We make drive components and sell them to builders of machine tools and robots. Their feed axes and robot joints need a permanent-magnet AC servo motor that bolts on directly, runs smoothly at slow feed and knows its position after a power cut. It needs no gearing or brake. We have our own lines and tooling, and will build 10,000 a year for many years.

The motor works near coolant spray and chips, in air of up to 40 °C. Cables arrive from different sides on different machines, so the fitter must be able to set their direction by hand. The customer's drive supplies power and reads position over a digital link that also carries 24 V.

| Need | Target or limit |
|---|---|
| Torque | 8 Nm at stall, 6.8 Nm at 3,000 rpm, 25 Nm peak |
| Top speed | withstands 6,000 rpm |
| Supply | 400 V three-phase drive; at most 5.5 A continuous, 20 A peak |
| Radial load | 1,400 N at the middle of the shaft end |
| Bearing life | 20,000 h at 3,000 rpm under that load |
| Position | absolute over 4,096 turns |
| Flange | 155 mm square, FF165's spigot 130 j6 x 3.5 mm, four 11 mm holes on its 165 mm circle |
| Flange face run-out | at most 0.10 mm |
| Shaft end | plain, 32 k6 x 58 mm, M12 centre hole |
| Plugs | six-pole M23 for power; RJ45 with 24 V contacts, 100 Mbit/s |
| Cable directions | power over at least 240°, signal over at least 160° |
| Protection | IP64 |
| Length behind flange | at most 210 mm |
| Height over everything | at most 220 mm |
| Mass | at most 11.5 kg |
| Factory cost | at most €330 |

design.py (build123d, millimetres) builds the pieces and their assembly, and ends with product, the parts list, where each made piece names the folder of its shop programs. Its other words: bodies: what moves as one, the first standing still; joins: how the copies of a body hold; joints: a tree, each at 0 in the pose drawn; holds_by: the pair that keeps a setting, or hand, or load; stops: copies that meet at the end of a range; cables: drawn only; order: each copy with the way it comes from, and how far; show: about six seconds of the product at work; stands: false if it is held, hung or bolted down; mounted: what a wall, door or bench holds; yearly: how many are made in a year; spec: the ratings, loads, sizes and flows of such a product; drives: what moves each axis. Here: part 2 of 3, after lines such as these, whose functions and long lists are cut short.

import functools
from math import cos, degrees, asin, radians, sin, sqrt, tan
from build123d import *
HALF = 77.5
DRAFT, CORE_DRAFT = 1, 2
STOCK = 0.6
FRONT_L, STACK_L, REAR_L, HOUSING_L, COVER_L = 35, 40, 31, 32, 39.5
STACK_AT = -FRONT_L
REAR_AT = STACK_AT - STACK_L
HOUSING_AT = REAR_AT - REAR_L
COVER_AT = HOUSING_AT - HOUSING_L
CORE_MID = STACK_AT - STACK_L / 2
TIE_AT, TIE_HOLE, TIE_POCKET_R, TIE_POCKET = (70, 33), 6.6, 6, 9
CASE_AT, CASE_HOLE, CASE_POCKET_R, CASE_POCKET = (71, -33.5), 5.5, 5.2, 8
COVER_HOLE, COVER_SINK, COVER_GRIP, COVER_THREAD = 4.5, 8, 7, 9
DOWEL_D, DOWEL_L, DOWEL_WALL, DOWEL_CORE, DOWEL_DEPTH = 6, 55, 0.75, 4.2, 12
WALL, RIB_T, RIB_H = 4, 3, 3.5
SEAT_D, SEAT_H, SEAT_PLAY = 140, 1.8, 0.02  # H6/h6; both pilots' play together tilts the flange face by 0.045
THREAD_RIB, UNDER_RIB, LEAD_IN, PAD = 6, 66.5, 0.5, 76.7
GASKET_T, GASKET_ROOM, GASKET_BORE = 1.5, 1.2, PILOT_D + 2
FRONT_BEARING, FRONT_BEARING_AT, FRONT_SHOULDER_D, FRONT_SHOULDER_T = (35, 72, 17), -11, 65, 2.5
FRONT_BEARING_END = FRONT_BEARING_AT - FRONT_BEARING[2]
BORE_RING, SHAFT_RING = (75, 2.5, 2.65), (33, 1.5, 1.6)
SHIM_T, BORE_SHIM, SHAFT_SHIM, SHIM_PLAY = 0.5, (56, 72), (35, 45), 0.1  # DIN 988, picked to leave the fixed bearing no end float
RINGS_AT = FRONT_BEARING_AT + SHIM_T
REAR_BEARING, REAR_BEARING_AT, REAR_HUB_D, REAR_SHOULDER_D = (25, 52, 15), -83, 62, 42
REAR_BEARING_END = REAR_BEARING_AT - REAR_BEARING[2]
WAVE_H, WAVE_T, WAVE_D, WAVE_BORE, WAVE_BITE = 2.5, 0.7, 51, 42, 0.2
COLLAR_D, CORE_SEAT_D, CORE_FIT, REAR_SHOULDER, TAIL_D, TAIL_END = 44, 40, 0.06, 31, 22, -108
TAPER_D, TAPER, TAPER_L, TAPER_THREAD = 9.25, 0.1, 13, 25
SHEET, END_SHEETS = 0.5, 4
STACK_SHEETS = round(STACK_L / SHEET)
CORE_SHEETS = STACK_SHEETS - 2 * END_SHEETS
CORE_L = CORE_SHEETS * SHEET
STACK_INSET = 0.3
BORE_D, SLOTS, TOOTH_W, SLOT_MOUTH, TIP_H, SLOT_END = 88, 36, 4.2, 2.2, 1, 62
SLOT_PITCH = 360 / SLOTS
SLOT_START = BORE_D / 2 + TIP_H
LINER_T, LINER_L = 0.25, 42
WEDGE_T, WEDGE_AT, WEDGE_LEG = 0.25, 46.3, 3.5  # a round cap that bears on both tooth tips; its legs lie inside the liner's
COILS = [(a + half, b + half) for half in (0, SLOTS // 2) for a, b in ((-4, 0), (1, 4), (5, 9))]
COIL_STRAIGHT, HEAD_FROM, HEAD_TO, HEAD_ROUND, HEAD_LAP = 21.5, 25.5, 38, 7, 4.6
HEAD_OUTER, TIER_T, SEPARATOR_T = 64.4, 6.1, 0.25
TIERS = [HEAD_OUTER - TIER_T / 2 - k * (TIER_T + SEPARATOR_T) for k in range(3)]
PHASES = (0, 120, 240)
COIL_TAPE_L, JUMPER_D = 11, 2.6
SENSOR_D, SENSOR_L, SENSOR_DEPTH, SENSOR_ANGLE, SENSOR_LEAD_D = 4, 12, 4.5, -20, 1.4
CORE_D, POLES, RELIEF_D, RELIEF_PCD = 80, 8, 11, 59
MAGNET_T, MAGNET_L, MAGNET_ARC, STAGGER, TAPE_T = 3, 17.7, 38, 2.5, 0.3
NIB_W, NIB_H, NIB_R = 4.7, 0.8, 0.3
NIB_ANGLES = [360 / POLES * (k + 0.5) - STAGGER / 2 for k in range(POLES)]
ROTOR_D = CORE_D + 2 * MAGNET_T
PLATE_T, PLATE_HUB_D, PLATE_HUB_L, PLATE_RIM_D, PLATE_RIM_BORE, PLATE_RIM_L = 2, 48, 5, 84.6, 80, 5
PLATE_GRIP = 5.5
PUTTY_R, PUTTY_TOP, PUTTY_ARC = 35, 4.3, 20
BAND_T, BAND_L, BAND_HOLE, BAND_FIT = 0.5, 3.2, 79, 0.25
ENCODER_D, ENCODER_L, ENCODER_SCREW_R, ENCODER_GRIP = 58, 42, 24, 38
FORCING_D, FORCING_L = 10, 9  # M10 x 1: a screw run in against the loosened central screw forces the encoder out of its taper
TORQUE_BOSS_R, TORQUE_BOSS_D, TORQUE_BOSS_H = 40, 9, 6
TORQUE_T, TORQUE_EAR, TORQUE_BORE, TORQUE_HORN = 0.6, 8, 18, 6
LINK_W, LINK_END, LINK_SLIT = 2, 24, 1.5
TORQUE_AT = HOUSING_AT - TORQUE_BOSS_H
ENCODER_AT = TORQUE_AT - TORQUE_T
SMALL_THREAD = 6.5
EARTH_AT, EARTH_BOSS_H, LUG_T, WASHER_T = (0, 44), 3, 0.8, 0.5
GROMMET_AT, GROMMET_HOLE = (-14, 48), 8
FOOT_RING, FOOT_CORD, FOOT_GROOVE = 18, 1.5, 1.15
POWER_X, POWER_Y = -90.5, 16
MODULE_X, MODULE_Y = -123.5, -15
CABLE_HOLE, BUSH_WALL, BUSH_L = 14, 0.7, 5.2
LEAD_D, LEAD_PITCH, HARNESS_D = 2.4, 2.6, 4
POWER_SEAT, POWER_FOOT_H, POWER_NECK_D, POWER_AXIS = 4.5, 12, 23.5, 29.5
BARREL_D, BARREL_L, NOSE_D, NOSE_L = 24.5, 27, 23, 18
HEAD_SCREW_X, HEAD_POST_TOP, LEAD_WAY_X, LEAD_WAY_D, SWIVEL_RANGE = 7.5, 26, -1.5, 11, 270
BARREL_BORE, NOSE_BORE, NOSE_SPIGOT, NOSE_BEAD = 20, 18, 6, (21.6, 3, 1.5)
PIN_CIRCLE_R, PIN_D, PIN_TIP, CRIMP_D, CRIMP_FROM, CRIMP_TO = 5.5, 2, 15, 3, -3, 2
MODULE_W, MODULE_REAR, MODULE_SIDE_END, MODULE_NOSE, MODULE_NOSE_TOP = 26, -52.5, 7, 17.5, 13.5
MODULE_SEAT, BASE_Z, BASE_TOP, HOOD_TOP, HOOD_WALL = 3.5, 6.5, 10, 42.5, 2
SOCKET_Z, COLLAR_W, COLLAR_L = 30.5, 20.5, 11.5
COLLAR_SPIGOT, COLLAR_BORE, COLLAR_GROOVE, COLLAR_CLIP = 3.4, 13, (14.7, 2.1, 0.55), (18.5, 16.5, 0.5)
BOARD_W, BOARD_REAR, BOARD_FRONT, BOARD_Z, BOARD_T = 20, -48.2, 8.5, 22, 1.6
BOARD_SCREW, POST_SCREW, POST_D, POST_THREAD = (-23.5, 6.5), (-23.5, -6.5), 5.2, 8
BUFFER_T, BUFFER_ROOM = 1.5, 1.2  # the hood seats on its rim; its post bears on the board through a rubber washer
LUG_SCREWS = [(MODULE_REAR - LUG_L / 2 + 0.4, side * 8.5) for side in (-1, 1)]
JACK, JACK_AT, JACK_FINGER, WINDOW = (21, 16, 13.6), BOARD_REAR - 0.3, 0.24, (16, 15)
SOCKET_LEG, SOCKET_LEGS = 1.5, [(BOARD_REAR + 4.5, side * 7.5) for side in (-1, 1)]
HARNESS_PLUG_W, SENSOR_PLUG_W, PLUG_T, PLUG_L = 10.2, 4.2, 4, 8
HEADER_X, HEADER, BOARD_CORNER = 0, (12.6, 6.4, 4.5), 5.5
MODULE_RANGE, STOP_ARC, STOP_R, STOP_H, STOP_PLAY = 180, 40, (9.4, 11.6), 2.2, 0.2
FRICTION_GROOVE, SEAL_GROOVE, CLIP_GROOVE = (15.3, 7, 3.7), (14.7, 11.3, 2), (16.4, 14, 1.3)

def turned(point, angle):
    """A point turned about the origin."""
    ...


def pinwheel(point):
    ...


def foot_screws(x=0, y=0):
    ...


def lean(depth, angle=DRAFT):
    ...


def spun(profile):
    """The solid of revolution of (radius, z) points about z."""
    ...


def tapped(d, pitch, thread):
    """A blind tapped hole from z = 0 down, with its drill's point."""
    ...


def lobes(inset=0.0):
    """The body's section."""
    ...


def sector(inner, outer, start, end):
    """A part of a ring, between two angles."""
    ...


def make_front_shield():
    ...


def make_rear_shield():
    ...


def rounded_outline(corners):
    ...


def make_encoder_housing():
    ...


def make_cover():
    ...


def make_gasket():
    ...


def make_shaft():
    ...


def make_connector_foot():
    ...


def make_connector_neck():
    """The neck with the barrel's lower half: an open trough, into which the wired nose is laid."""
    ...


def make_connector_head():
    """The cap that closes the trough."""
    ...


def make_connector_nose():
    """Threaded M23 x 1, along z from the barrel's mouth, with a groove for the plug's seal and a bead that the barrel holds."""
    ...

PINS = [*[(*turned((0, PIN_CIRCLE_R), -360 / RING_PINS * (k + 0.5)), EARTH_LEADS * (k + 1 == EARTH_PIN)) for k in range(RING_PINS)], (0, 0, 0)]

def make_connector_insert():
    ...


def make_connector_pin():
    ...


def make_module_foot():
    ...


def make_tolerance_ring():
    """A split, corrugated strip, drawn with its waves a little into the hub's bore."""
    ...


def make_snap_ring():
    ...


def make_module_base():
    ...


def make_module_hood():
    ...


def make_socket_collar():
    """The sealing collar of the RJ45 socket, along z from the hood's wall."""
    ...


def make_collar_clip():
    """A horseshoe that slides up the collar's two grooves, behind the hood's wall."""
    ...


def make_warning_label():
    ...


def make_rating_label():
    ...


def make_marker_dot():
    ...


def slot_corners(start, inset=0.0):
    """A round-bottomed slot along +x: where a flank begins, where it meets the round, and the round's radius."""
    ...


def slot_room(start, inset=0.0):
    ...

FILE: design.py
def make_stator_lamination():
    with BuildPart() as sheet:
        with BuildSketch():
            add(lobes(STACK_INSET))
            Circle(BORE_D / 2, mode=Mode.SUBTRACT)
            with PolarLocations(0, SLOTS):
                add(slot_room(SLOT_START), mode=Mode.SUBTRACT)
            with PolarLocations(BORE_D / 2, SLOTS):
                Rectangle(2 * TIP_H + 1, SLOT_MOUTH, mode=Mode.SUBTRACT)
            with Locations(*pinwheel(TIE_AT)):
                Circle(TIE_HOLE / 2, mode=Mode.SUBTRACT)
            with Locations(*pinwheel(CASE_AT)):
                Circle(DOWEL_D / 2, mode=Mode.SUBTRACT)
        extrude(amount=SHEET)
    return sheet.part


def make_end_lamination():
    with BuildPart() as sheet:
        with BuildSketch():
            add(lobes(STACK_INSET))
            Circle(SEAT_D / 2, mode=Mode.SUBTRACT)
            with Locations(*pinwheel(TIE_AT)):
                Circle(TIE_HOLE / 2, mode=Mode.SUBTRACT)
            with Locations(*pinwheel(CASE_AT)):
                Circle(DOWEL_D / 2, mode=Mode.SUBTRACT)
        extrude(amount=SHEET)
    return sheet.part


def make_spring_pin():
    r, end = DOWEL_D / 2, DOWEL_L / 2
    with BuildPart() as spring_pin:
        add(spun([(r - DOWEL_WALL, -end), (r - 0.3, -end), (r, 1 - end), (r, end - 1), (r - 0.3, end), (r - DOWEL_WALL, end)]))
        Box(DOWEL_D, 0.6, DOWEL_L, align=(Align.MIN, Align.CENTER, Align.CENTER), mode=Mode.SUBTRACT)
    return spring_pin.part


def make_slot_liner():
    with BuildPart() as liner:
        with BuildSketch():
            add(slot_room(SLOT_START))
            add(slot_room(SLOT_START - 1, LINER_T), mode=Mode.SUBTRACT)
        extrude(amount=LINER_L / 2, both=True)
    return liner.part


def wedge_radius(inset=0.0):
    return WEDGE_AT * sin(radians(SLOT_PITCH / 2)) - TOOTH_W / 2 - LINER_T - inset


def wedge_outline(inset, leg):
    """The wedge's outside; with an inset, its inside."""
    r, along = wedge_radius(inset), turned((leg, 0), SLOT_PITCH / 2)
    x, y = turned((0, r), SLOT_PITCH / 2)
    root, tip = (WEDGE_AT + x, y), (WEDGE_AT + x + along[0], y + along[1])
    with BuildSketch() as outline:
        with BuildLine():
            Polyline(root, tip, (tip[0], -tip[1]), (root[0], -root[1]))
            ThreePointArc((root[0], -root[1]), (WEDGE_AT - r, 0), root)
        make_face()
    return outline.sketch


def make_slot_wedge():
    with BuildPart() as wedge:
        with BuildSketch():
            add(wedge_outline(0, WEDGE_LEG))
            add(wedge_outline(WEDGE_T, WEDGE_LEG + 1), mode=Mode.SUBTRACT)
        extrude(amount=LINER_L / 2, both=True)
    return wedge.part


def bundle(inner, outer, bulge):
    """The section of a coil side, from its inner and its outer corner."""
    with BuildSketch() as side:
        with BuildLine():
            Polyline(outer, inner, (inner[0], -inner[1]), (outer[0], -outer[1]))
            ThreePointArc((outer[0], -outer[1]), (outer[0] + bulge, 0), outer)
        make_face()
    return side.sketch


def coil_side(r):
    """It fills its slot, and is gathered at both ends into the tier at the radius r."""
    start, (_, corner, radius) = SLOT_START + 2 * WEDGE_T, slot_corners(SLOT_START, LINER_T + 0.02)
    in_slot = bundle((start, sqrt(wedge_radius(WEDGE_T + 0.02) ** 2 - (WEDGE_AT - start) ** 2)), corner, SLOT_END + radius - corner[0])
    gathered = bundle(*[turned((r + side * (TIER_T / 2 - 0.2), 0), HEAD_LAP - 0.3) for side in (-1, 1)], 0.15)
    with BuildPart() as side:
        extrude(in_slot, amount=COIL_STRAIGHT, both=True)
        for way in (-1, 1):
            loft([Pos(0, 0, way * COIL_STRAIGHT) * in_slot, Pos(0, 0, way * HEAD_FROM) * gathered])
    return side.part


def coil_head(r, span):
    """The arch that joins a coil's two sides, from slot 0 over a span of slots."""
    with BuildPart() as head:
        with BuildSketch(Plane.XY.offset(HEAD_FROM)):
            add(sector(r - TIER_T / 2, r + TIER_T / 2, -HEAD_LAP, span * SLOT_PITCH + HEAD_LAP))
        extrude(amount=HEAD_TO - HEAD_FROM)
        fillet(head.edges().filter_by(GeomType.LINE).group_by(Axis.Z)[-1], HEAD_ROUND)
    return head.part


SENSOR_BED = Rot(0, 0, SENSOR_ANGLE) * Pos(TIERS[1], 0, SENSOR_DEPTH - HEAD_TO) * Rot(0, 0, 90)


def make_phase_winding(tier):
    """Six coils and the laced wire that puts them in series; the middle phase is laced round the temperature sensor."""
    r, side = TIERS[tier], coil_side(TIERS[tier])
    with BuildPart() as winding:
        with Locations(*[Rot(0, 0, slot * SLOT_PITCH) for coil in COILS for slot in coil]):
            add(side)
        for start, end in COILS:
            head = Rot(0, 0, start * SLOT_PITCH) * coil_head(r, end - start)
            add([head, head.mirror(Plane.XY)])
        with BuildSketch(Plane.XY.offset(-HEAD_FROM - 1)):
            add(sector(r - JUMPER_D / 2, r + JUMPER_D / 2, COILS[0][1] * SLOT_PITCH, COILS[-1][0] * SLOT_PITCH))
        extrude(amount=-JUMPER_D)
        if tier == 1:
            with Locations(SENSOR_BED):
                Cylinder(SENSOR_D / 2 + 0.02, SENSOR_L + 6, rotation=(0, 90, 0), mode=Mode.SUBTRACT)
                Box(SENSOR_L + 6, SENSOR_D + 0.04, HEAD_TO, align=(Align.CENTER, Align.CENTER, Align.MAX), mode=Mode.SUBTRACT)
    return winding.part


def make_tube(bore, wall, length):
    with BuildPart() as tube:
        with BuildSketch():
            Circle(bore / 2 + wall)
            Circle(bore / 2, mode=Mode.SUBTRACT)
        extrude(amount=length)
    return tube.part


def make_shim(bore, outside):
    return make_tube(bore + SHIM_PLAY, (outside - bore) / 2 - SHIM_PLAY, SHIM_T)


def make_harness_sleeve():
    """Slit, so that it goes round the finished harness."""
    with BuildPart() as sleeve:
        add(make_tube(HARNESS_D, 0.5, 18))
        Box(HARNESS_D, 0.2, 18, align=(Align.MIN, Align.CENTER, Align.MIN), mode=Mode.SUBTRACT)
    return sleeve.part


def make_sleeve(d, length):
    """A small part in a shrunk sleeve, along x."""
    with BuildPart() as sleeve:
        Cylinder(d / 2, length, rotation=(0, 90, 0))
        fillet(sleeve.edges().filter_by(GeomType.CIRCLE), d / 3)
    return sleeve.part


def make_rotor_lamination():
    """Nibs locate the magnets. They stand half the stagger off, and the core's rear half is stacked the other way up."""
    with BuildPart() as sheet:
        with BuildSketch():
            Circle(CORE_D / 2)
            with PolarLocations(CORE_D / 2, POLES, NIB_ANGLES[0]):
                RectangleRounded(2 * NIB_H, NIB_W, NIB_R)
            Circle(CORE_SEAT_D / 2, mode=Mode.SUBTRACT)
            with PolarLocations(RELIEF_PCD / 2, POLES):
                Circle(RELIEF_D / 2, mode=Mode.SUBTRACT)
        extrude(amount=SHEET)
    return sheet.part


def make_magnet():
    with BuildPart() as tile:
        with BuildSketch(Plane.XZ.rotated((0, 0, -MAGNET_ARC / 2))):
            with Locations((CORE_D / 2, 0)):
                Rectangle(MAGNET_T, MAGNET_L, align=Align.MIN)
        revolve(axis=Axis.Z, revolution_arc=MAGNET_ARC)
    return tile.part


@functools.cache
def end_plate_casting():
    """The hub is cast long, for the chuck."""
    bore, hub, inner, rim = CORE_SEAT_D / 2, PLATE_HUB_D / 2, PLATE_RIM_BORE / 2, PLATE_RIM_D / 2
    with BuildPart() as casting:
        add(spun([(bore - 0.3, -STOCK), (rim + 0.7, -STOCK), (rim + 0.4, PLATE_RIM_L - 1.3), (rim - 0.9, PLATE_RIM_L), (inner + 0.3, PLATE_RIM_L), (inner, PLATE_T + 0.8), (inner - 0.8, PLATE_T),
                  (hub + 1, PLATE_T), (hub + 0.2, PLATE_T + 0.8), (hub - 0.2, PLATE_HUB_L + PLATE_GRIP), (bore - 1, PLATE_HUB_L + PLATE_GRIP)]))
    return casting.part


def make_end_plate():
    bore, rim = CORE_SEAT_D / 2, PLATE_RIM_D / 2
    with BuildPart() as plate:
        add(end_plate_casting())
        add(spun([(bore + 0.3, 0), (rim, 0), (rim, PLATE_RIM_L + 1), (PLATE_HUB_D / 2 + 2, PLATE_RIM_L + 1), (PLATE_HUB_D / 2 + 2, PLATE_HUB_L), (bore + 0.3, PLATE_HUB_L), (bore, PLATE_HUB_L - 0.3), (bore, 0.3)]), mode=Mode.INTERSECT)
    return plate.part


def make_balance_weight():
    """Putty inside an end plate's rim; the balancing machine gives its place and size, for G2.5."""
    rim = PLATE_RIM_BORE / 2
    with BuildPart() as putty:
        with BuildSketch(Plane.XZ):
            Polygon((PUTTY_R, PLATE_T), (rim - 0.8, PLATE_T), (rim, PLATE_T + 0.8), (rim + 0.2, PUTTY_TOP), (PUTTY_R + 1.5, PUTTY_TOP), align=None)
        revolve(axis=Axis.Z, revolution_arc=PUTTY_ARC)
    return putty.part


def make_bandage():
    """Glass tape over the magnets, stepping down on the end plates' rims."""
    top, rim, edge, end = ROTOR_D / 2, PLATE_RIM_D / 2, CORE_L / 2, CORE_L / 2 + PLATE_RIM_L - 1
    inside = [(rim, -end), (rim, -edge - 1.5), (top, -edge), (top, edge), (rim, edge + 1.5), (rim, end)]
    with BuildPart() as tape:
        add(spun([*inside, *[(r + TAPE_T, z) for r, z in reversed(inside)]]))
    return tape.part


BAND_R, BAND_BEND = (PLATE_RIM_D - BAND_FIT) / 2 + TAPE_T, 2 * BAND_T


def make_securing_ring():
    """A drawn L-section ring: its lip lies on z = 0, its wall goes down over the tape."""
    with BuildPart() as ring:
        with BuildSketch(Plane.XZ) as section:
            Polygon((BAND_HOLE / 2, 0), (BAND_R, 0), (BAND_R, -BAND_L), (BAND_R + BAND_T, -BAND_L), (BAND_R + BAND_T, BAND_T), (BAND_HOLE / 2, BAND_T), align=None)
            fillet(section.vertices().sort_by_distance((BAND_R, 0, 0))[0], BAND_BEND)
            fillet(section.vertices().sort_by_distance((BAND_R + 2, 2, 0))[0], BAND_BEND + BAND_T)
        revolve(axis=Axis.Z)
    return ring.part


def make_bearing_ring(size, outer):
    """A ring of a sealed or shielded ball bearing."""
    bore, outside, width = size
    split, land, c = bore / 2 + 0.16 * (outside - bore), outside / 2 - 0.13 * (outside - bore), 0.3
    race = [(split, width / 2 - 3), (split - 1.5, width / 2 - 1.5), (split - 1.5, width / 2 + 1.5), (split, width / 2 + 3)]
    with BuildPart() as ring:
        if outer:
            add(spun([(split + 0.05, 1), (land, 1), (land, 0), (outside / 2 - c, 0), (outside / 2, c), (outside / 2, width - c), (outside / 2 - c, width), (land, width), (land, width - 1), (split + 0.05, width - 1), *[(r + 0.05, z) for r, z in reversed(race)]]))
        else:
            add(spun([(bore / 2, c), (bore / 2 + c, 0), (split, 0), *race, (split, width), (bore / 2 + c, width), (bore / 2, width - c)]))
    return ring.part


def make_bearing_seal(size):
    bore, outside, _ = size
    with BuildPart() as seal:
        with BuildSketch():
            Circle(outside / 2 - 0.13 * (outside - bore))
            Circle(bore / 2 + 0.16 * (outside - bore) + 0.05, mode=Mode.SUBTRACT)
        extrude(amount=0.7)
    return seal.part


def make_retaining_ring(groove, thickness, width, eye, inside=False):
    """DIN 471 on a shaft, DIN 472 in a bore: an eccentric ring with two eyes toward +x."""
    way, r = -1 if inside else 1, groove / 2
    reach = r + way * eye / 2
    with BuildSketch() as free_edge:
        with Locations((-way * width / 4, 0)):
            Circle(r + way * 0.75 * width)
    with BuildPart() as ring:
        with BuildSketch():
            if inside:
                Circle(r)
                add(free_edge.sketch, mode=Mode.SUBTRACT)
            else:
                add(free_edge.sketch)
                Circle(r, mode=Mode.SUBTRACT)
            spread = degrees(asin(0.8 * eye / reach))
            eyes = [turned((reach, 0), side * spread) for side in (-1, 1)]
            Polygon((0, 0), turned((2 * r, 0), -spread), turned((2 * r, 0), spread), align=None, mode=Mode.SUBTRACT)
            with Locations(*eyes):
                Circle(eye / 2 - 0.05)
                Circle(eye / 5, mode=Mode.SUBTRACT)
        extrude(amount=thickness)
    return ring.part


def make_wave_washer():
    """Three waves. The nested pair is drawn a little higher than its room."""
    outer, inner, rise = WAVE_D / 2, WAVE_BORE / 2, (WAVE_H + WAVE_BITE) / 2 - WAVE_T
    waves = [Edge.make_spline([Vector(*turned((r, 0), a), rise * cos(radians(3 * a))) for a in range(0, 360, 15)], periodic=True) for r in (inner, outer)]
    with BuildPart() as washer:
        extrude(Pos(0, 0, -WAVE_T / 2) * Face.make_surface_from_curves(*waves), amount=WAVE_T, dir=(0, 0, 1))
    return washer.part


def link_slit(r):
    """The slit that frees the two links beside a screw's eye at the radius r, on +x, as (x, y, radius)."""
    link, eye, e, s = r - LINK_W / 2, r - TORQUE_EAR / 2, TORQUE_EAR / 2, LINK_SLIT
    outside = [(eye, e, 2), (link, e, 0.6), (link, LINK_END, 0.7)]
    inside = [(link - s, LINK_END, 0.7), (link - s, e + s, 0.6), (eye - s, e + s, 2)]
    half = outside + inside
    return half + [(x, -y, radius) for x, y, radius in reversed(half)]


def torque_plate_outlines():
    """The plate's edge, and its four slits: links run from the shield's eyes along y, and from the encoder's eyes along x."""
    x, y, e, horn = TORQUE_BOSS_R + LINK_W / 2, ENCODER_SCREW_R + LINK_W / 2, TORQUE_EAR / 2, LINK_END + TORQUE_HORN
    quarter = [(TORQUE_BOSS_R + e, e, 2), (x, e, 0.6), (x, horn, 2), (LINK_END, horn, 2), (LINK_END, y, 0.6), (e, y, 0.6), (e, ENCODER_SCREW_R + e, 2)]
    half = quarter + [(-u, v, r) for u, v, r in reversed(quarter)]
    slits = [[(*turned((u, v), 90 * k), r) for u, v, r in link_slit(ENCODER_SCREW_R if k % 2 else TORQUE_BOSS_R)] for k in range(4)]
    return half + [(-u, -v, r) for u, v, r in half], slits


TORQUE_HOLES = [(side * TORQUE_BOSS_R, 0) for side in (-1, 1)] + [(0, side * ENCODER_SCREW_R) for side in (-1, 1)]


def make_torque_plate():
    outer, slits = torque_plate_outlines()
    with BuildPart() as plate:
        with BuildSketch():
            add(rounded_outline(outer))
            add([rounded_outline(slit) for slit in slits], mode=Mode.SUBTRACT)
            Circle(TORQUE_BORE / 2, mode=Mode.SUBTRACT)
            with Locations(*TORQUE_HOLES):
                Circle(1.7, mode=Mode.SUBTRACT)
        extrude(amount=TORQUE_T)
    return plate.part


HARNESS_SOCKET, SENSOR_SOCKET = (14, 31, -34), (-14, 31, -34)


def plug_place(socket):
    return Pos(*socket) * Rot(-90, 0, 0) * Pos(0, 0, -5)


def make_encoder_body():
    r = ENCODER_D / 2
    with BuildPart() as body:
        add(spun([(8.05, -2), (r - 1, -2), (r, -3), (r, -16), (r - 1, -16), (r - 1, -ENCODER_L + 2), (r - 3, -ENCODER_L), (6, -ENCODER_L), (6, -ENCODER_GRIP - 0.05), (10.05, -ENCODER_GRIP - 0.05), (10.05, -8), (8.05, -8)]))
        with Locations(*TORQUE_HOLES[2:]):
            Cylinder(3.8, 2, align=(Align.CENTER, Align.CENTER, Align.MAX))
            add(tapped(3, 0.5, SMALL_THREAD), mode=Mode.SUBTRACT)
        # keyed sockets for the harness and for the temperature sensor, whose signal the harness carries on
        for socket, width in ((HARNESS_SOCKET, HARNESS_PLUG_W), (SENSOR_SOCKET, SENSOR_PLUG_W)):
            with Locations(socket):
                Box(width + 4.8, 14, 7, align=(Align.CENTER, Align.MAX, Align.CENTER))
            add(plug_place(socket) * make_plug(width, 0.1), mode=Mode.SUBTRACT)
    return body.part


ENCODER_SCREW_SEAT = TAIL_END + TAPER_THREAD - 2.5 - 50


def make_encoder_shaft():
    gauge, cone, seat = TAIL_END - ENCODER_AT, TAPER_L - 2, ENCODER_SCREW_SEAT - ENCODER_AT
    with BuildPart() as shaft:
        add(spun([(2.65, gauge + cone), ((TAPER_D - TAPER * cone) / 2, gauge + cone), ((TAPER_D + TAPER * 2) / 2, gauge - 2), (8, gauge - 2), (8, -8.05), (10, -8.05), (10, -ENCODER_GRIP),
                  (FORCING_D / 2, -ENCODER_GRIP), (FORCING_D / 2, FORCING_L - ENCODER_GRIP), (4.5, FORCING_L - ENCODER_GRIP), (4.5, seat), (2.65, seat)]))
    return shaft.part


def make_plug(width, play=0.0):
    """A keyed plug, going in along -z; with play, the room that its socket has for it."""
    with BuildPart() as plug:
        Box(width + play, PLUG_T + play, PLUG_L, align=(Align.CENTER, Align.CENTER, Align.MIN))
        with Locations((0, -PLUG_T / 2 - 0.3, 0)):
            Box(2 + play, 0.8 + play, PLUG_L, align=(Align.CENTER, Align.CENTER, Align.MIN))
    return plug.part


def make_header():
    """The plug's socket on the board, standing on z = 0."""
    with BuildPart() as header:
        Box(*HEADER, align=(Align.CENTER, Align.CENTER, Align.MIN))
        with Locations((0, 0, 1)):
            add(make_plug(HARNESS_PLUG_W, 0.1), mode=Mode.SUBTRACT)
    return header.part


def make_signal_socket():
    """RJ45 to IEC 60603-7, its mouth at x = 0 facing -x."""
    with BuildPart() as jack:
        Box(*JACK, align=(Align.MIN, Align.CENTER, Align.MIN))
        for width, z0, z1 in ((11.9, 1.5, 8.4), (6.3, 8.4, 10.2), (4.1, 10.2, 11.6)):
            with Locations((0, 0, z0)):
                Box(14, width, z1 - z0, align=(Align.MIN, Align.CENTER, Align.MIN), mode=Mode.SUBTRACT)
        # spring fingers of the screen
        with Locations(*[(0, side * (COLLAR_BORE + WINDOW[0]) / 4, SOCKET_Z - BOARD_Z - BOARD_T) for side in (-1, 1)]):
            Box(JACK_FINGER, 1.2, 2, align=(Align.MAX, Align.CENTER, Align.CENTER))
    return jack.part


def make_interface_board():
    with BuildPart() as board:
        with BuildSketch() as outline:
            with Locations((BOARD_REAR, 0)):
                Rectangle(BOARD_FRONT - BOARD_REAR, BOARD_W, align=(Align.MIN, Align.CENTER))
            chamfer(outline.vertices().group_by(Axis.X)[-1], BOARD_CORNER)
            with Locations(BOARD_SCREW, POST_SCREW):
                Circle(1.35, mode=Mode.SUBTRACT)
            with Locations(*SOCKET_LEGS):
                Circle(SOCKET_LEG / 2, mode=Mode.SUBTRACT)
        extrude(amount=BOARD_T)
    return board.part


def make_earth_lug():
    with BuildPart() as lug:
        with BuildSketch():
            Circle(4)
            Rectangle(4, 13, align=(Align.CENTER, Align.MIN))
            Circle(2.15, mode=Mode.SUBTRACT)
        extrude(amount=LUG_T)
        with BuildSketch(Plane.XZ.offset(-7.5)):
            with Locations((0, 1.9)):
                Circle(1.8)
        extrude(amount=-5.5)
    return lug.part


def make_grommet():
    """Slit, so that it goes round the sensor's leads once their plug has passed the hole."""
    r = GROMMET_HOLE / 2
    with BuildPart() as grommet:
        add(spun([(1.5, -1.2), (r + 1.2, -1.2), (r + 1.2, 0), (r, 0), (r, WALL), (r + 1.2, WALL), (r + 0.6, WALL + 1.2), (1.5, WALL + 1.2)]))
        Box(GROMMET_HOLE, 0.1, 4 * WALL, align=(Align.MIN, Align.CENTER, Align.CENTER), mode=Mode.SUBTRACT)
    return grommet.part


def make_cable_bush():
    r = CABLE_HOLE / 2 - 0.05
    with BuildPart() as bush:
        add(spun([(r - BUSH_WALL, 0), (r, 0), (r, 0.5 - BUSH_L), (r - 0.3, -BUSH_L), (r - BUSH_WALL, -BUSH_L)]))
    return bush.part


def make_cable_tie():
    """Drawn tight round the four power leads."""
    inside = LEAD_PITCH + LEAD_D
    with BuildPart() as tie:
        with BuildSketch():
            RectangleRounded(inside + 2, inside + 2, LEAD_D / 2 + 1)
            with Locations((inside / 2, 0)):
                Rectangle(3.5, 4, align=(Align.MIN, Align.CENTER))
            RectangleRounded(inside, inside, LEAD_D / 2, mode=Mode.SUBTRACT)
        extrude(amount=2.5)
    return tie.part


def make_o_ring(bore, cord):
    with BuildPart() as ring:
        Torus((bore + cord) / 2, cord / 2)
    return ring.part


# Head diameter, head height and key size
CAP_HEADS = {4: (7, 4, 3), 5: (8.5, 5, 4), 6: (10, 6, 5)}
PAN_HEADS = {2.5: (5, 2.1), 3: (5.6, 2.4), 4: (8, 3.1)}


def shank(d, length):
    return [(0, -length), (0.39 * d, -length), (d / 2, -length + 0.11 * d)]


def make_cap_screw(d, length):
    head, high, key = CAP_HEADS[d]
    with BuildPart() as screw:
        add(spun([*shank(d, length), (d / 2, 0), (head / 2, 0), (head / 2, 0.9 * high), (0.45 * head, high), (0, high)]))
        with BuildSketch(Plane.XY.offset(high)):
            RegularPolygon(key / 2, 6, major_radius=False)
        extrude(amount=-0.55 * high, mode=Mode.SUBTRACT)
    return screw.part


def make_pan_screw(d, length):
    head, high = PAN_HEADS[d]
    with BuildPart() as screw:
        add(spun([*shank(d, length), (d / 2, 0), (head / 2, 0), (head / 2, high), (0, high)]))
        fillet(screw.edges().sort_by(Axis.Z)[-1], 0.55 * high)
        with BuildSketch(Plane.XY.offset(high)):
            Rectangle(0.85 * d, 0.2 * d)
            Rectangle(0.2 * d, 0.85 * d)
        extrude(amount=-0.55 * high, mode=Mode.SUBTRACT)
    return screw.part


def make_sunk_screw(d, length):
    with BuildPart() as screw:
        add(spun([*shank(d, length), (d / 2, -0.62 * d), (1.12 * d, 0), (0, 0)]))
        with BuildSketch():
            RegularPolygon(d / 3, 6, major_radius=False)
        extrude(amount=-0.4 * d, mode=Mode.SUBTRACT)
    return screw.part


def at(x, turn=0, flip=False):
    """A place on the motor's axis; flipped pieces face the rear."""
    return Location(Plane((x, 0, HALF), x_dir=(0, 1, 0), z_dir=(1, 0, 0))) * Rot(0, 0, turn) * Rot(180 * flip, 0, 0)


def from_rear(x, points):
    """Places for screws that go in from the rear."""
    return [at(x) * Pos(u, v) * Rot(180, 0, 0) for u, v in points]


def on_flat(x, across, start, turn, side):
    """A place for a label on a drafted flat of the slice that begins at start; side 90 is the top, 180 the near side."""
    return at(x, side) * Pos(HALF - lean(start + STOCK - x), across) * Rot(0, 90 + DRAFT, 0) * Rot(0, 0, turn)


def spot(place, *point):
    return [round(v, 2) for v in (place * Pos(*point)).position]


POWER = Location((POWER_X, POWER_Y, HALF + PAD))
MODULE = Location((MODULE_X, MODULE_Y, HALF + PAD))
REARWARD = Location(Plane((0, 0, 0), x_dir=(0, -1, 0), z_dir=(-1, 0, 0)))
UPSIDE_DOWN = Rot(180, 0, 0)
COLLAR = MODULE * Pos(MODULE_REAR + lean(SOCKET_Z - BASE_TOP), 0, SOCKET_Z) * Rot(0, DRAFT, 0) * REARWARD
NOSE = POWER * Pos(-BARREL_L, 0, POWER_AXIS) * REARWARD
BOARD = MODULE * Pos(0, 0, BOARD_Z)
HEADER_AT = BOARD * Pos(HEADER_X, 0) * Rot(0, 0, 90) * UPSIDE_DOWN
ENCODER_PLUG, SENSOR_PLUG = (at(ENCODER_AT) * plug_place(socket) for socket in (HARNESS_SOCKET, SENSOR_SOCKET))
EARTH = at(HOUSING_AT + WALL) * Pos(*EARTH_AT) * Rot(0, 0, -25)
SENSOR = at(CORE_MID, PHASES[1]) * SENSOR_BED
STAR_ANGLE = sum(COILS[-1]) * SLOT_PITCH / 2
STAR_POINT = at(CORE_MID, STAR_ANGLE) * Pos(TIERS[0], 0, -HEAD_TO - 2) * Rot(0, 0, 90)
CORE_END = CORE_MID + CORE_L / 2

if __name__ == "__main__":
    stator_lamination, end_lamination, rotor_lamination = make_stator_lamination(), make_end_lamination(), make_rotor_lamination()
    slot_liner, slot_wedge, magnet, end_plate, securing_ring = make_slot_liner(), make_slot_wedge(), make_magnet(), make_end_plate(), make_securing_ring()
    bearing_seal, gasket, foot_ring = make_bearing_seal(FRONT_BEARING), make_gasket(), make_o_ring(FOOT_RING, FOOT_CORD)
    tie_screw, housing_screw, cover_screw = make_cap_screw(6, 85), make_cap_screw(5, 35), make_cap_screw(4, 16)
    plate_screw, connector_screw, module_screw, lug_screw = make_pan_screw(3, 6), make_pan_screw(3, 10), make_pan_screw(3, 8), make_pan_screw(2.5, 10)
    wave_washer, connector_pin, plug, warning_label = make_wave_washer(), make_connector_pin(), make_plug(HARNESS_PLUG_W), make_warning_label()
    cable_bush, coil_tape, balance_weight = make_cable_bush(), make_tube(2 * HEAD_OUTER, TAPE_T, COIL_TAPE_L), make_balance_weight()
    outer_separator, inner_separator = (make_tube(2 * r + TIER_T, SEPARATOR_T, HEAD_TO - HEAD_FROM) for r in TIERS[1:])
    assembly = Compound(children=[
        at(0) * make_front_shield(),  # Front shield-1
        *[at(STACK_AT - SHEET * (k + 1)) * end_lamination for k in (*range(END_SHEETS), *range(STACK_SHEETS - END_SHEETS, STACK_SHEETS))],  # End lamination
        *[at(CORE_END - SHEET * (k + 1)) * stator_lamination for k in range(CORE_SHEETS)],  # Stator lamination
        *[at(CORE_MID, SLOT_PITCH * k) * slot_liner for k in range(SLOTS)],  # Slot liner
        *[at(CORE_MID, SLOT_PITCH * k) * slot_wedge for k in range(SLOTS)],  # Slot wedge
        at(CORE_MID, PHASES[0]) * make_phase_winding(0),  # Phase winding-1
        at(CORE_MID, PHASES[1]) * make_phase_winding(1),  # Middle phase winding-1
        at(CORE_MID, PHASES[2]) * make_phase_winding(2),  # Inner phase winding-1
        *[at(CORE_MID + way * HEAD_FROM, flip=way < 0) * outer_separator for way in (1, -1)],  # Outer phase separator
        *[at(CORE_MID + way * HEAD_FROM, flip=way < 0) * inner_separator for way in (1, -1)],  # Inner phase separator
        *[at(CORE_MID + way * (HEAD_TO - COIL_TAPE_L), flip=way < 0) * coil_tape for way in (1, -1)],  # Coil tape
        at(CORE_MID) * Pos(*CASE_AT) * make_spring_pin(),  # Spring pin-1
        STAR_POINT * make_sleeve(4, 12),  # Star point-1

        SENSOR * make_sleeve(SENSOR_D, SENSOR_L),  # Temperature sensor-1
        at(REAR_AT) * make_rear_shield(),  # Rear shield-1
        *[place * tie_screw for place in from_rear(HOUSING_AT + TIE_POCKET, pinwheel(TIE_AT))],  # Tie screw
        EARTH * make_earth_lug(),  # Earth lug-1
        EARTH * Pos(0, 0, LUG_T) * make_tube(4.3, 2.35, WASHER_T),  # Earth washer-1
        EARTH * Pos(0, 0, LUG_T + WASHER_T) * make_pan_screw(4, 8),  # Earth screw-1
        at(HOUSING_AT) * Pos(*GROMMET_AT) * make_grommet(),  # Grommet-1
        at(0) * make_shaft(),  # Shaft-1
        *[at(CORE_END - SHEET * (k + (k < CORE_SHEETS / 2)), flip=k >= CORE_SHEETS / 2) * rotor_lamination for k in range(CORE_SHEETS)],  # Rotor lamination
        *[at(CORE_MID - row * MAGNET_L, 360 / POLES * k + (row - 0.5) * STAGGER) * magnet for row in (0, 1) for k in range(POLES)],  # Magnet
        *[at(CORE_MID + way * CORE_L / 2, flip=way < 0) * end_plate for way in (1, -1)],  # End plate
        *[at(CORE_MID + way * CORE_L / 2, flip=way < 0) * balance_weight for way in (1, -1)],  # Balance weight
        at(CORE_MID) * make_bandage(),  # Bandage-1
        *[at(CORE_MID + way * (CORE_L / 2 + PLATE_RIM_L), flip=way < 0) * securing_ring for way in (1, -1)],  # Securing ring
        at(FRONT_BEARING_END) * make_bearing_ring(FRONT_BEARING, False),  # Front inner ring-1
        at(FRONT_BEARING_END) * make_bearing_ring(FRONT_BEARING, True),  # Front outer ring-1
        *[at(x) * bearing_seal for x in (FRONT_BEARING_AT - 1, FRONT_BEARING_END + 0.3)],  # Front bearing seal
        at(FRONT_BEARING_AT) * make_shim(*BORE_SHIM),  # Bore shim-1
        at(FRONT_BEARING_AT) * make_shim(*SHAFT_SHIM),  # Shaft shim-1
        at(RINGS_AT, -90) * make_retaining_ring(*BORE_RING[:2], 6.4, 7.8, inside=True),  # Bore retaining ring-1
        at(RINGS_AT, 90) * make_retaining_ring(*SHAFT_RING[:2], 3.9, 5.6),  # Shaft retaining ring-1
        at(REAR_BEARING_END) * make_bearing_ring(REAR_BEARING, False),  # Rear inner ring-1
        at(REAR_BEARING_END) * make_bearing_ring(REAR_BEARING, True),  # Rear outer ring-1
        *[at(REAR_BEARING_END - (WAVE_H - side * WAVE_T) / 2) * wave_washer for side in (-1, 1)],  # Wave washer
        at(ENCODER_AT) * make_torque_plate(),  # Torque plate-1
        *[place * plate_screw for place in from_rear(ENCODER_AT, TORQUE_HOLES[:2]) + [at(TORQUE_AT) * Pos(*p) for p in TORQUE_HOLES[2:]]],  # Plate screw
        at(ENCODER_AT) * make_encoder_body(),  # Encoder body-1
        at(ENCODER_AT) * make_encoder_shaft(),  # Encoder shaft-1
        at(ENCODER_SCREW_SEAT, flip=True) * make_cap_screw(5, 50),  # Encoder screw-1
        at(HOUSING_AT) * make_encoder_housing(),  # Encoder housing-1
        *[place * housing_screw for place in from_rear(HOUSING_AT - HOUSING_L + CASE_POCKET, pinwheel(CASE_AT))],  # Housing screw
        at(COVER_AT) * make_cover(),  # Cover-1
        *[place * cover_screw for place in from_rear(COVER_AT - COVER_GRIP, pinwheel(TIE_AT))],  # Cover screw
        *[at(x - (GASKET_T + GASKET_ROOM) / 2) * gasket for x in (HOUSING_AT, COVER_AT)],  # Gasket
        *[place * Pos(0, 0, FOOT_GROOVE / 2) * foot_ring for place in (POWER, MODULE)],  # Foot O-ring
        *[place * cable_bush for place in (POWER, MODULE)],  # Cable bush
        POWER * Pos(0, 0, 0.3) * make_cable_tie(),  # Cable tie-1
        POWER * make_connector_foot(),  # Connector foot-1
        POWER * make_connector_neck(),  # Connector neck-1
        *[POWER * Pos(x, y, POWER_SEAT) * connector_screw for x, y in foot_screws()],  # Connector screw
        POWER * make_connector_head(),  # Connector head-1
        POWER * Pos(HEAD_SCREW_X, 0, POWER_AXIS + BARREL_D / 2 - 0.5) * make_sunk_screw(3, 20),  # Head screw-1
        NOSE * make_connector_nose(),  # Connector nose-1
        NOSE * Pos(0, 0, 1) * make_o_ring(BARREL_BORE, FOOT_CORD),  # Nose seal-1
        NOSE * make_connector_insert(),  # Connector insert-1
        *[NOSE * Pos(*p) * connector_pin for p in PINS],  # Connector pin
        MODULE * make_module_foot(),  # Module foot-1
        *[MODULE * Pos(x, y, MODULE_SEAT) * module_screw for x, y in foot_screws()],  # Module screw
        MODULE * Pos(0, 0, -BUSH_L - 1) * make_harness_sleeve(),  # Harness sleeve-1
        MODULE * Pos(0, 0, FRICTION_GROOVE[1] + 0.1) * make_tolerance_ring(),  # Tolerance ring-1
        MODULE * Pos(0, 0, SEAL_GROOVE[1] + SEAL_GROOVE[2] / 2) * make_o_ring(14.5, FOOT_CORD),  # Neck O-ring-1
        MODULE * make_module_base(),  # Module base-1
        MODULE * Pos(0, 0, CLIP_GROOVE[1]) * make_snap_ring(),  # Neck retaining ring-1
        BOARD * make_interface_board(),  # Interface board-1
        BOARD * Pos(JACK_AT, 0, BOARD_T) * make_signal_socket(),  # Signal socket-1
        HEADER_AT * make_header(),  # Harness header-1
        *[place * plug for place in (HEADER_AT * Pos(0, 0, 1), ENCODER_PLUG)],  # Harness plug
        SENSOR_PLUG * make_plug(SENSOR_PLUG_W),  # Sensor plug-1
        BOARD * Pos(*BOARD_SCREW, BOARD_T) * make_pan_screw(2.5, 6),  # Board screw-1
        BOARD * Pos(*POST_SCREW, BOARD_T) * make_tube(2.7, (POST_D - 2.7) / 2, BUFFER_T),  # Board buffer-1
        MODULE * make_module_hood(),  # Module hood-1
        *[MODULE * Pos(x, y, BASE_Z) * UPSIDE_DOWN * lug_screw for x, y in LUG_SCREWS],  # Lug screw
        MODULE * Pos(*POST_SCREW, BASE_Z - WASHER_T) * make_tube(2.7, 1.65, WASHER_T),  # Sealing washer-1
        MODULE * Pos(*POST_SCREW, BASE_Z - WASHER_T) * UPSIDE_DOWN * make_pan_screw(2.5, 25),  # Hood screw-1
        COLLAR * make_socket_collar(),  # Socket collar-1
        COLLAR * Pos(0, 0, -COLLAR_GROOVE[1]) * make_collar_clip(),  # Collar clip-1
        on_flat(-88.5, -4, REAR_AT, 90, 180) * warning_label,  # Warning label-1
        on_flat(-90, 9, REAR_AT, 90, 90) * warning_label,  # Warning label-2
        Pos(CORE_MID + 1, 0, 2 * HALF - STACK_INSET) * make_rating_label(),  # Rating label-1
        on_flat(-19, 0, 0, 0, 90) * make_marker_dot(),  # Marker dot-1
    ])


def copies(name, count):
    return [f"{name}-{k + 1}" for k in range(count)]


def put(names, way, travel, **more):
    return {"put": [names] if isinstance(names, str) else names, "from": way, "travel": travel, **more}


def wound(name):
    return {"put": [name], "in_place": "wound"}


def thread(male, d, pitch, start, end):
    return {"male": male, "d": d, "pitch": pitch, "from": list(start), "to": list(end)}


def made(folder, material, finish, threads=()):
    return {"folder": folder, "material": material, "finish": finish, **({"threads": list(threads)} if threads else {})}


def unit(name, material, finish, grams, **more):
    return {"bought": name, "material": material, "finish": finish, "grams": grams, **more}


def round_the_coils(r, start, end, z):
    """Cable points that follow the rear coil ends from one angle to another."""
    count, way = max(round(abs(end - start) / 35), 1), 1 if end > start else -1
    angles = [start + (end - start) * k / count for k in range(count + 1)]
    return [["frame", spot(at(CORE_MID), *turned((r, 0), a), z), [0, *turned((0, way), a)]] for a in angles]


def slack_loop(angle, way):
    """Cable points of the loop that lets a lead be drawn out of the connector, or the shield be lifted; way is 1 if it comes counter-clockwise. It leaves behind the coil heads."""
    points = [(52, angle - way * 36, (-1, way * 0.6)), (40, angle - way * 16, (0, way)), (54, angle, (1, 0)), (HEAD_OUTER - 1, angle - 1, (1, -0.1))]
    return [["frame", spot(at(CORE_MID), *turned((r, 0), a), LEAD_Z), [0, *turned(heading, a)]] for r, a, heading in points]


def up_to_pin(along, across, number):
    """Cable points from a corner of the tied bundle through the connector's neck into a pin's chamber."""
    dx, dy, (u, v, ahead) = along * LEAD_PITCH / 2, across * LEAD_PITCH / 2, PINS[number - 1]
    return [["frame", spot(POWER, dx, dy, 0), UP], ["swivel", spot(POWER, dx, dy, 15), UP], *[["swivel", spot(NOSE, u, v, z), REAR] for z in (-NOSE_SPIGOT - 2, CRIMP_FROM + ahead)]]


def sensor_core(side):
    """Cable points from the temperature sensor through the grommet to its plug on the encoder."""
    grommet = [["frame", spot(at(x), GROMMET_AT[0] + side, GROMMET_AT[1]), REAR] for x in (HOUSING_AT + WALL + 2, HOUSING_AT - 3)]
    return [["frame", spot(SENSOR, SENSOR_L / 2, -side, 0), [-1, *turned((0, 1), PHASES[1] + SENSOR_ANGLE)]], *grommet, ["frame", spot(at(MODULE_X - 4), side - 22, 45), REAR], ["frame", spot(SENSOR_PLUG, side, 0, PLUG_L), DOWN]]


def harness_way():
    """Cable points from the encoder to the board, with a loop that takes the module's turn and lets the housing come off."""
    start = ENCODER_AT + HARNESS_SOCKET[2]
    loop = [(start, 28, 48, [0, 1, 0]), ((start + MODULE_X) / 2 + 1, 41, 45, FRONT), (MODULE_X + 2, 27, 44, [0, -1, 0]), (MODULE_X, 2, 47, [0, -1, 0.2])]
    return [["frame", spot(ENCODER_PLUG, 0, 0, PLUG_L), UP], *[["frame", spot(at(x), u, v), way] for x, u, v, way in loop], ["frame", spot(MODULE, 0, 0, -12), UP], ["module", spot(HEADER_AT, 0, 0, PLUG_L + 1), UP]]


FRONT, REAR, UP, DOWN = [1, 0, 0], [-1, 0, 0], [0, 0, 1], [0, 0, -1]
PAINT = "#56514e paint"
LEAD_Z = -HEAD_TO - LEAD_D / 2
END_SHEET_NAMES = copies("End lamination", 2 * END_SHEETS)
STACK = END_SHEET_NAMES[:END_SHEETS] + copies("Stator lamination", CORE_SHEETS) + END_SHEET_NAMES[END_SHEETS:]
ROTOR_CORE, MAGNETS = copies("Rotor lamination", CORE_SHEETS), copies("Magnet", 2 * POLES)
WINDINGS, SEPARATORS = ["Phase winding-1", "Middle phase winding-1", "Inner phase winding-1"], [copies("Outer phase separator", 2), copies("Inner phase separator", 2)]
PHASE_SLOTS = [[(slot + round(turn / SLOT_PITCH)) % SLOTS for coil in COILS for slot in coil] for turn in PHASES]
LINERS, WEDGES = copies("Slot liner", SLOTS), copies("Slot wedge", SLOTS)
CONNECTOR_NOSE, CONTACTS = ["Connector nose-1", "Connector insert-1", "Nose seal-1"], copies("Connector pin", 6)
FRONT_BEARING_PARTS = ["Front outer ring-1", "Front inner ring-1", *copies("Front bearing seal", 2)]
# Clearance C3 leaves the balls free on the tight seats of a warm rotor
# The front bearing's seals close the motor and bear the rotor's heat; the rear bearing runs shut in, behind steel shields
FRONT_BEARING_NAME = "ball bearing 6207-2RS C3 35x72x17, FKM seals, high-temperature polyurea grease"
REAR_BEARING_NAME = "ball bearing 6205-2Z C3 25x52x15, high-temperature polyurea grease"
ENCODER_NAME = "absolute multiturn encoder 58 mm, 2048 periods, 4096 turns, 5 V 1 W, 115 C, M10x1 forcing thread"
SWIVEL_NAME = "swivel flange with friction lock for an M23 power connector"
NOSE_NAME = "M23 power connector nose with insert and 6 crimp contacts, 630 V 30 A"
WIRE_NAME = "enamelled copper wire 2 x 0.75 grade 2 class 155, 6 coils of 46 turns, 1.0 ohm"

product = {
    "name": "AC servo motor, 155 mm flange, 8 Nm",
    "yearly": 10000,
    "pieces": {
        # The motor is painted once it is closed, screw heads and all, with flange face, spigot and shaft masked; here each piece has its own coat
        "Front shield": {**made("front_shield", "aluminium A380", PAINT), "inside": "aluminium"},
        "Rear shield": {**made("rear_shield", "aluminium A380", PAINT), "inside": "aluminium"},
        "Encoder housing": made("encoder_housing", "aluminium A380", PAINT),
        "Cover": made("cover", "aluminium A380", PAINT),
        "Gasket": made("gasket", "rubber FKM", "black rubber"),
        "Stator lamination": made("stator_lamination", "electrical steel M400-50A", PAINT),
        "End lamination": made("end_lamination", "electrical steel M400-50A", PAINT),
        # liners and wedges are a class 155 laminate of polyester film and fleece
        "Slot liner": made("slot_liner", "PET", "#e9e2c8 plastic"),
        "Slot wedge": made("slot_wedge", "PET", "#d9c48a plastic"),
        # Only the wire is bought: the maker winds the coils, draws them in, and presses and laces their heads
        "Phase winding": unit(f"{WIRE_NAME}, outer tier", "copper", "copper", 445),
        "Middle phase winding": unit(f"{WIRE_NAME}, middle tier", "copper", "copper", 430),
        "Inner phase winding": unit(f"{WIRE_NAME}, inner tier", "copper", "copper", 415),
        "Outer phase separator": unit("aramid paper tape 0.25 x 12.5, 365 long", "card", "#e9e2c8 plastic", 1),
        "Inner phase separator": unit("aramid paper tape 0.25 x 12.5, 325 long", "card", "#e9e2c8 plastic", 1),
        "Spring pin": unit("slotted spring pin ISO 13337 6x55", "spring steel", "steel", 5),
        "Coil tape": unit("glass tape 0.15 x 11, two layers", "fabric", "#e9e2c8 plastic", 2),
        "Star point": unit("insulated crimp splice 6 mm2", "copper", "#e8e0c0 plastic", 0.8),
        "Temperature sensor": unit("temperature sensor KTY84-130, reinforced insulation to IEC 61800-5-1: two sleeves and double-insulated leads, 4 kV", "glass", "black plastic", 0.3),
        "Shaft": made("shaft", "steel C45", "steel"),
        "Rotor lamination": made("rotor_lamination", "electrical steel M400-50A", "steel"),
        "Magnet": unit("NdFeB arc magnet N38UH R43 x R40 x 17.7, 38 degrees", "NdFeB", "nickel", 11),
        "End plate": made("end_plate", "aluminium A380", "aluminium"),
        "Balance weight": unit("two-part epoxy balancing putty", "resin", "#3a6ea5 plastic", 0.3),
        "Bandage": unit("resin-impregnated glass tape 0.15 x 10, two layers", "fabric", "#c9b878 plastic", 7),
        "Securing ring": made("securing_ring", "stainless steel 304", "stainless steel"),
        "Front inner ring": unit(FRONT_BEARING_NAME, "bearing steel 100Cr6", "steel", 85),
        "Front outer ring": unit(FRONT_BEARING_NAME, "bearing steel 100Cr6", "steel", 195),
        "Front bearing seal": unit(FRONT_BEARING_NAME, "rubber FKM", "black rubber", 4),
        "Rear inner ring": unit(REAR_BEARING_NAME, "bearing steel 100Cr6", "steel", 38),
        "Rear outer ring": unit(REAR_BEARING_NAME, "bearing steel 100Cr6", "steel", 90),
        "Bore shim": unit("shim DIN 988 56x72x0.5, picked from 0.3 to 0.7", "spring steel", "blackened steel", 6),
        "Shaft shim": unit("shim DIN 988 35x45x0.5, picked from 0.3 to 0.7", "spring steel", "blackened steel", 2.5),
        "Bore retaining ring": unit("circlip DIN 472 72x2.5", "spring steel", "blackened steel", 19, flexible=True),
        "Shaft retaining ring": unit("circlip DIN 471 35x1.5", "spring steel", "blackened steel", 4, flexible=True),
        "Neck retaining ring": unit("snap ring circlip SW 17, 1.2 thick", "spring steel", "blackened steel", 0.9, flexible=True),
        "Tolerance ring": unit("tolerance ring 17 x 3.5, spring strip 0.5 with five waves, 520 N radially", "stainless spring steel 301", "stainless steel", 0.7, flexible=True),
        "Wave washer": unit("wave spring washer 51x42x0.7, three waves, free height 3.0, 155 N at 1.8", "spring steel", "blackened steel", 3.6, flexible=True),
        "Torque plate": made("torque_plate", "stainless spring steel 301", "stainless steel"),
        "Encoder body": unit(ENCODER_NAME, "aluminium 6061-T6", "aluminium", 200, threads=[thread(False, 3, 0.5, (*p, 0), (*p, -SMALL_THREAD)) for p in TORQUE_HOLES[2:]]),
        "Encoder shaft": unit(ENCODER_NAME, "stainless steel 303", "stainless steel", 50, threads=[thread(False, FORCING_D, 1, (0, 0, -ENCODER_GRIP), (0, 0, FORCING_L - ENCODER_GRIP))]),
        # flange, neck, cap and nose are sold together as one swivelling connector, with its seals inside
        "Connector foot": unit(SWIVEL_NAME, "zinc", PAINT, 30),
        "Connector neck": unit(SWIVEL_NAME, "zinc", PAINT, 40, threads=[thread(False, 3, 0.5, (HEAD_SCREW_X, 0, HEAD_POST_TOP), (HEAD_SCREW_X, 0, HEAD_POST_TOP - SMALL_THREAD))]),
        "Connector head": unit("cap of an angled M23 power connector", "zinc", PAINT, 35),
        "Connector nose": unit(NOSE_NAME, "brass C360", "nickel", 20),
        # the nut of the cable's plug squeezes this ring
        "Nose seal": unit(NOSE_NAME, "rubber FKM", "black rubber", 0.2),
        "Connector insert": unit(NOSE_NAME, "PA6-GF30 V0", "#b5321e plastic", 4),
        "Connector pin": unit(NOSE_NAME, "brass C360", "gold", 0.6),
        "Module foot": made("module_foot", "zinc", PAINT),
        "Module base": made("module_base", "zinc", PAINT),
        "Module hood": made("module_hood", "zinc", PAINT),
        "Interface board": made("interface_board", "FR4", "green"),
        "Signal socket": unit("screened RJ45 socket with magnetics and two 24 V contacts, 105 C", "PBT-GF30 V0", "nickel", 6),
        "Socket collar": unit("IP67 sealing collar for an RJ45 plug", "zinc", "zinc steel", 10),
        "Collar clip": unit("retaining clip 18.5 x 0.5 for the RJ45 collar", "stainless spring steel 301", "stainless steel", 0.3, flexible=True),
        "Board buffer": unit("self-adhesive rubber washer 2.7 x 5.2 x 1.5", "rubber FKM", "black rubber", 0.05),
        "Harness header": unit("keyed 12-way board header, 1.25 mm", "PA6-GF30 V0", "white plastic", 1),
        "Harness plug": unit("keyed 12-way cable plug, 1.25 mm", "PA6-GF30 V0", "white plastic", 1),
        "Sensor plug": unit("keyed 2-way cable plug, 1.25 mm", "PA6-GF30 V0", "white plastic", 0.2),
        "Harness sleeve": unit("slit self-closing glass-silk sleeve 4 x 0.5 x 18", "fabric", "white plastic", 0.2),
        "Earth lug": unit("ring terminal M4, 1.5 mm2", "copper", "tin", 1),
        "Grommet": unit("slit grommet 3 x 8 x 4", "rubber FKM", "black rubber", 1),
        "Cable bush": unit("insulating bush for a 14 mm hole, 5.2 long", "PA6", "white plastic", 0.2),
        "Cable tie": unit("cable tie 2.5 x 100", "PA6", "white plastic", 0.1, flexible=True),
        "Foot O-ring": {"bought": "ORING 18x1.5", "material": "rubber FKM"},
        "Neck O-ring": {"bought": "ORING 14.5x1.5", "material": "rubber FKM"},
        "Tie screw": {"bought": "ISO4762 M6x85", "finish": PAINT},
        "Housing screw": {"bought": "ISO4762 M5x35", "finish": PAINT},
        "Cover screw": {"bought": "ISO4762 M4x16", "finish": PAINT},
        "Encoder screw": {"bought": "ISO4762 M5x50"},
        "Plate screw": {"bought": "ISO7045 M3x6"},
        "Earth washer": {"bought": "DIN137 M4"},
        "Sealing washer": {"bought": "NYLON M2.5"},
        "Earth screw": {"bought": "ISO7045 M4x8"},
        "Connector screw": {"bought": "ISO7045 M3x10", "finish": PAINT},
        "Head screw": {"bought": "ISO10642 M3x20", "finish": PAINT},
        "Module screw": {"bought": "ISO7045 M3x8", "finish": PAINT},
        "Board screw": {"bought": "ISO7045 M2.5x6"},
        "Lug screw": {"bought": "ISO7045 M2.5x10", "finish": PAINT},
        "Hood screw": {"bought": "ISO7045 M2.5x25", "finish": PAINT},
        "Warning label": made("warning_label", "PET", "#e8b917 plastic"),
        "Rating label": made("rating_label", "PET", "#d6d6d0 plastic"),
        "Marker dot": made("marker_dot", "PET", "#d8503f plastic"),
    },
    "bodies": {
        "frame": ["Front shield-1"],
        "rotor": ["Shaft-1", *ROTOR_CORE, *MAGNETS, *copies("End plate", 2), "Bandage-1", *copies("Securing ring", 2), "Front inner ring-1", "Rear inner ring-1", "Shaft shim-1", "Shaft retaining ring-1", *copies("Balance weight", 2), "Encoder shaft-1", "Encoder screw-1"],
        "swivel": ["Connector neck-1", "Connector head-1", "Head screw-1", *CONNECTOR_NOSE, *CONTACTS],
        "module": ["Module base-1", "Module hood-1", "Interface board-1", "Signal socket-1", "Socket collar-1", "Collar clip-1", "Board buffer-1", "Harness header-1", "Harness plug-1", "Board screw-1", "Hood screw-1", "Sealing washer-1", *copies("Lug screw", 2)],
    },
    "joins": [
        *[[a, b, "weld"] for a, b in zip(STACK, STACK[1:])],  # laser seams along the valleys
        ["Front shield-1", STACK[0], "glue"], ["Rear shield-1", STACK[-1], "glue"],  # sealant; the tie screws hold
        *[["Spring pin-1", name, "press"] for name in ("Stator lamination-36", "Front shield-1", "Rear shield-1")],
        ["Gasket-1", "Encoder housing-1", "glue"], ["Gasket-2", "Cover-1", "glue"],
        # resin, glue and adhesive bond each of these to all that it touches, and one neighbour is named
        *[[liner, "Stator lamination-1", "glue"] for liner in LINERS],
        *[[wedge, liner, "glue"] for wedge, liner in zip(WEDGES, LINERS)],
        *[[winding, LINERS[slots[0]], "glue"] for winding, slots in zip(WINDINGS, PHASE_SLOTS)],
        *[[name, winding, "glue"] for winding, pair in zip(WINDINGS, SEPARATORS) for name in pair],
        *[[name, "Phase winding-1", "glue"] for name in copies("Coil tape", 2)],
        ["Star point-1", "Phase winding-1", "glue"],
        ["Temperature sensor-1", "Middle phase winding-1", "glue"],
        *[[name, ROTOR_CORE[CORE_SHEETS // 4 + CORE_SHEETS // 2 * (k // POLES)], "glue"] for k, name in enumerate(MAGNETS)],
        *[["Bandage-1", name, "glue"] for name in ("Magnet-1", *copies("End plate", 2))],
        ["Rating label-1", "Stator lamination-36", "glue"],
        *[[f"Balance weight-{k}", f"End plate-{k}", "glue"] for k in (1, 2)],
        *[[a, b, "weld"] for a, b in zip(ROTOR_CORE, ROTOR_CORE[1:])],  # laser seams along the nibs
        # the welded core is shrunk on as one pack, and the securing rings are shrunk over the wet tape
        *[[name, "Shaft-1", "press"] for name in [*ROTOR_CORE, *copies("End plate", 2), "Front inner ring-1", "Rear inner ring-1"]],
        *[[name, "Bandage-1", "press"] for name in copies("Securing ring", 2)],
        # thread locker on the screws that turn or shake
        ["Encoder screw-1", "Shaft-1", "glue"],
        *[[name, "Rear shield-1" if k < 2 else "Encoder body-1", "glue"] for k, name in enumerate(copies("Plate screw", 4))],
        ["Cable bush-1", "Rear shield-1", "glue"],
        ["Cable bush-2", "Encoder housing-1", "glue"],
        ["Signal socket-1", "Interface board-1", "solder"],
        ["Harness header-1", "Interface board-1", "solder"],
        # the plugs hold by their contacts and a latch, which aren't drawn
        ["Harness plug-1", "Harness header-1", "press"],
        ["Harness plug-2", "Encoder body-1", "press"],
        ["Sensor plug-1", "Encoder body-1", "press"],
        ["Socket collar-1", "Module hood-1", "glue"],  # sealant; the clip holds, and joins the collar to the hood's bare inside
        ["Collar clip-1", "Socket collar-1", "clamp"],
        ["Board buffer-1", "Interface board-1", "glue"],
        ["Module hood-1", "Module base-1", "glue"],  # sealant; three screws hold
        *[[name, "Rear shield-1", "glue"] for name in copies("Warning label", 2)],
        ["Marker dot-1", "Front shield-1", "glue"],
    ],
    "joints": [
        {"name": "shaft", "type": "hinge", "on": "frame", "moves": "rotor", "at": [0, 0, HALF], "axis": FRONT},
        # each swivel is set by hand toward its cable; the two can't both stand at their far ends, where they would share one place
        {"name": "connector", "type": "hinge", "on": "frame", "moves": "swivel", "at": spot(POWER, 0, 0, POWER_FOOT_H), "axis": DOWN, "range": [0, SWIVEL_RANGE], "holds_by": ["Connector foot-1", "Connector neck-1"]},
        {"name": "module", "type": "hinge", "on": "frame", "moves": "module", "at": spot(MODULE, 0, 0, BASE_Z), "axis": UP, "range": [0, MODULE_RANGE], "holds_by": ["Tolerance ring-1", "Module base-1"]},
    ],
    "stops": [
        *[{"joint": "connector", "at": end, "between": ["Connector neck-1", "Connector foot-1"]} for end in (0, SWIVEL_RANGE)],
        *[{"joint": "module", "at": end, "between": ["Module base-1", "Module foot-1"]} for end in (0, MODULE_RANGE)],
    ],
    # 8 Nm at 4.8 A at stall, 6.8 Nm at 4.4 A and 3,000 rpm, 25 Nm at 18 A; the mechanical limit is 6,000 rpm
    "drives": [{"joint": "shaft", "by": ["Phase winding-1", "Magnet-1"], "rated": 6.8, "peak": 25, "speed": 18000, "brake": False}],
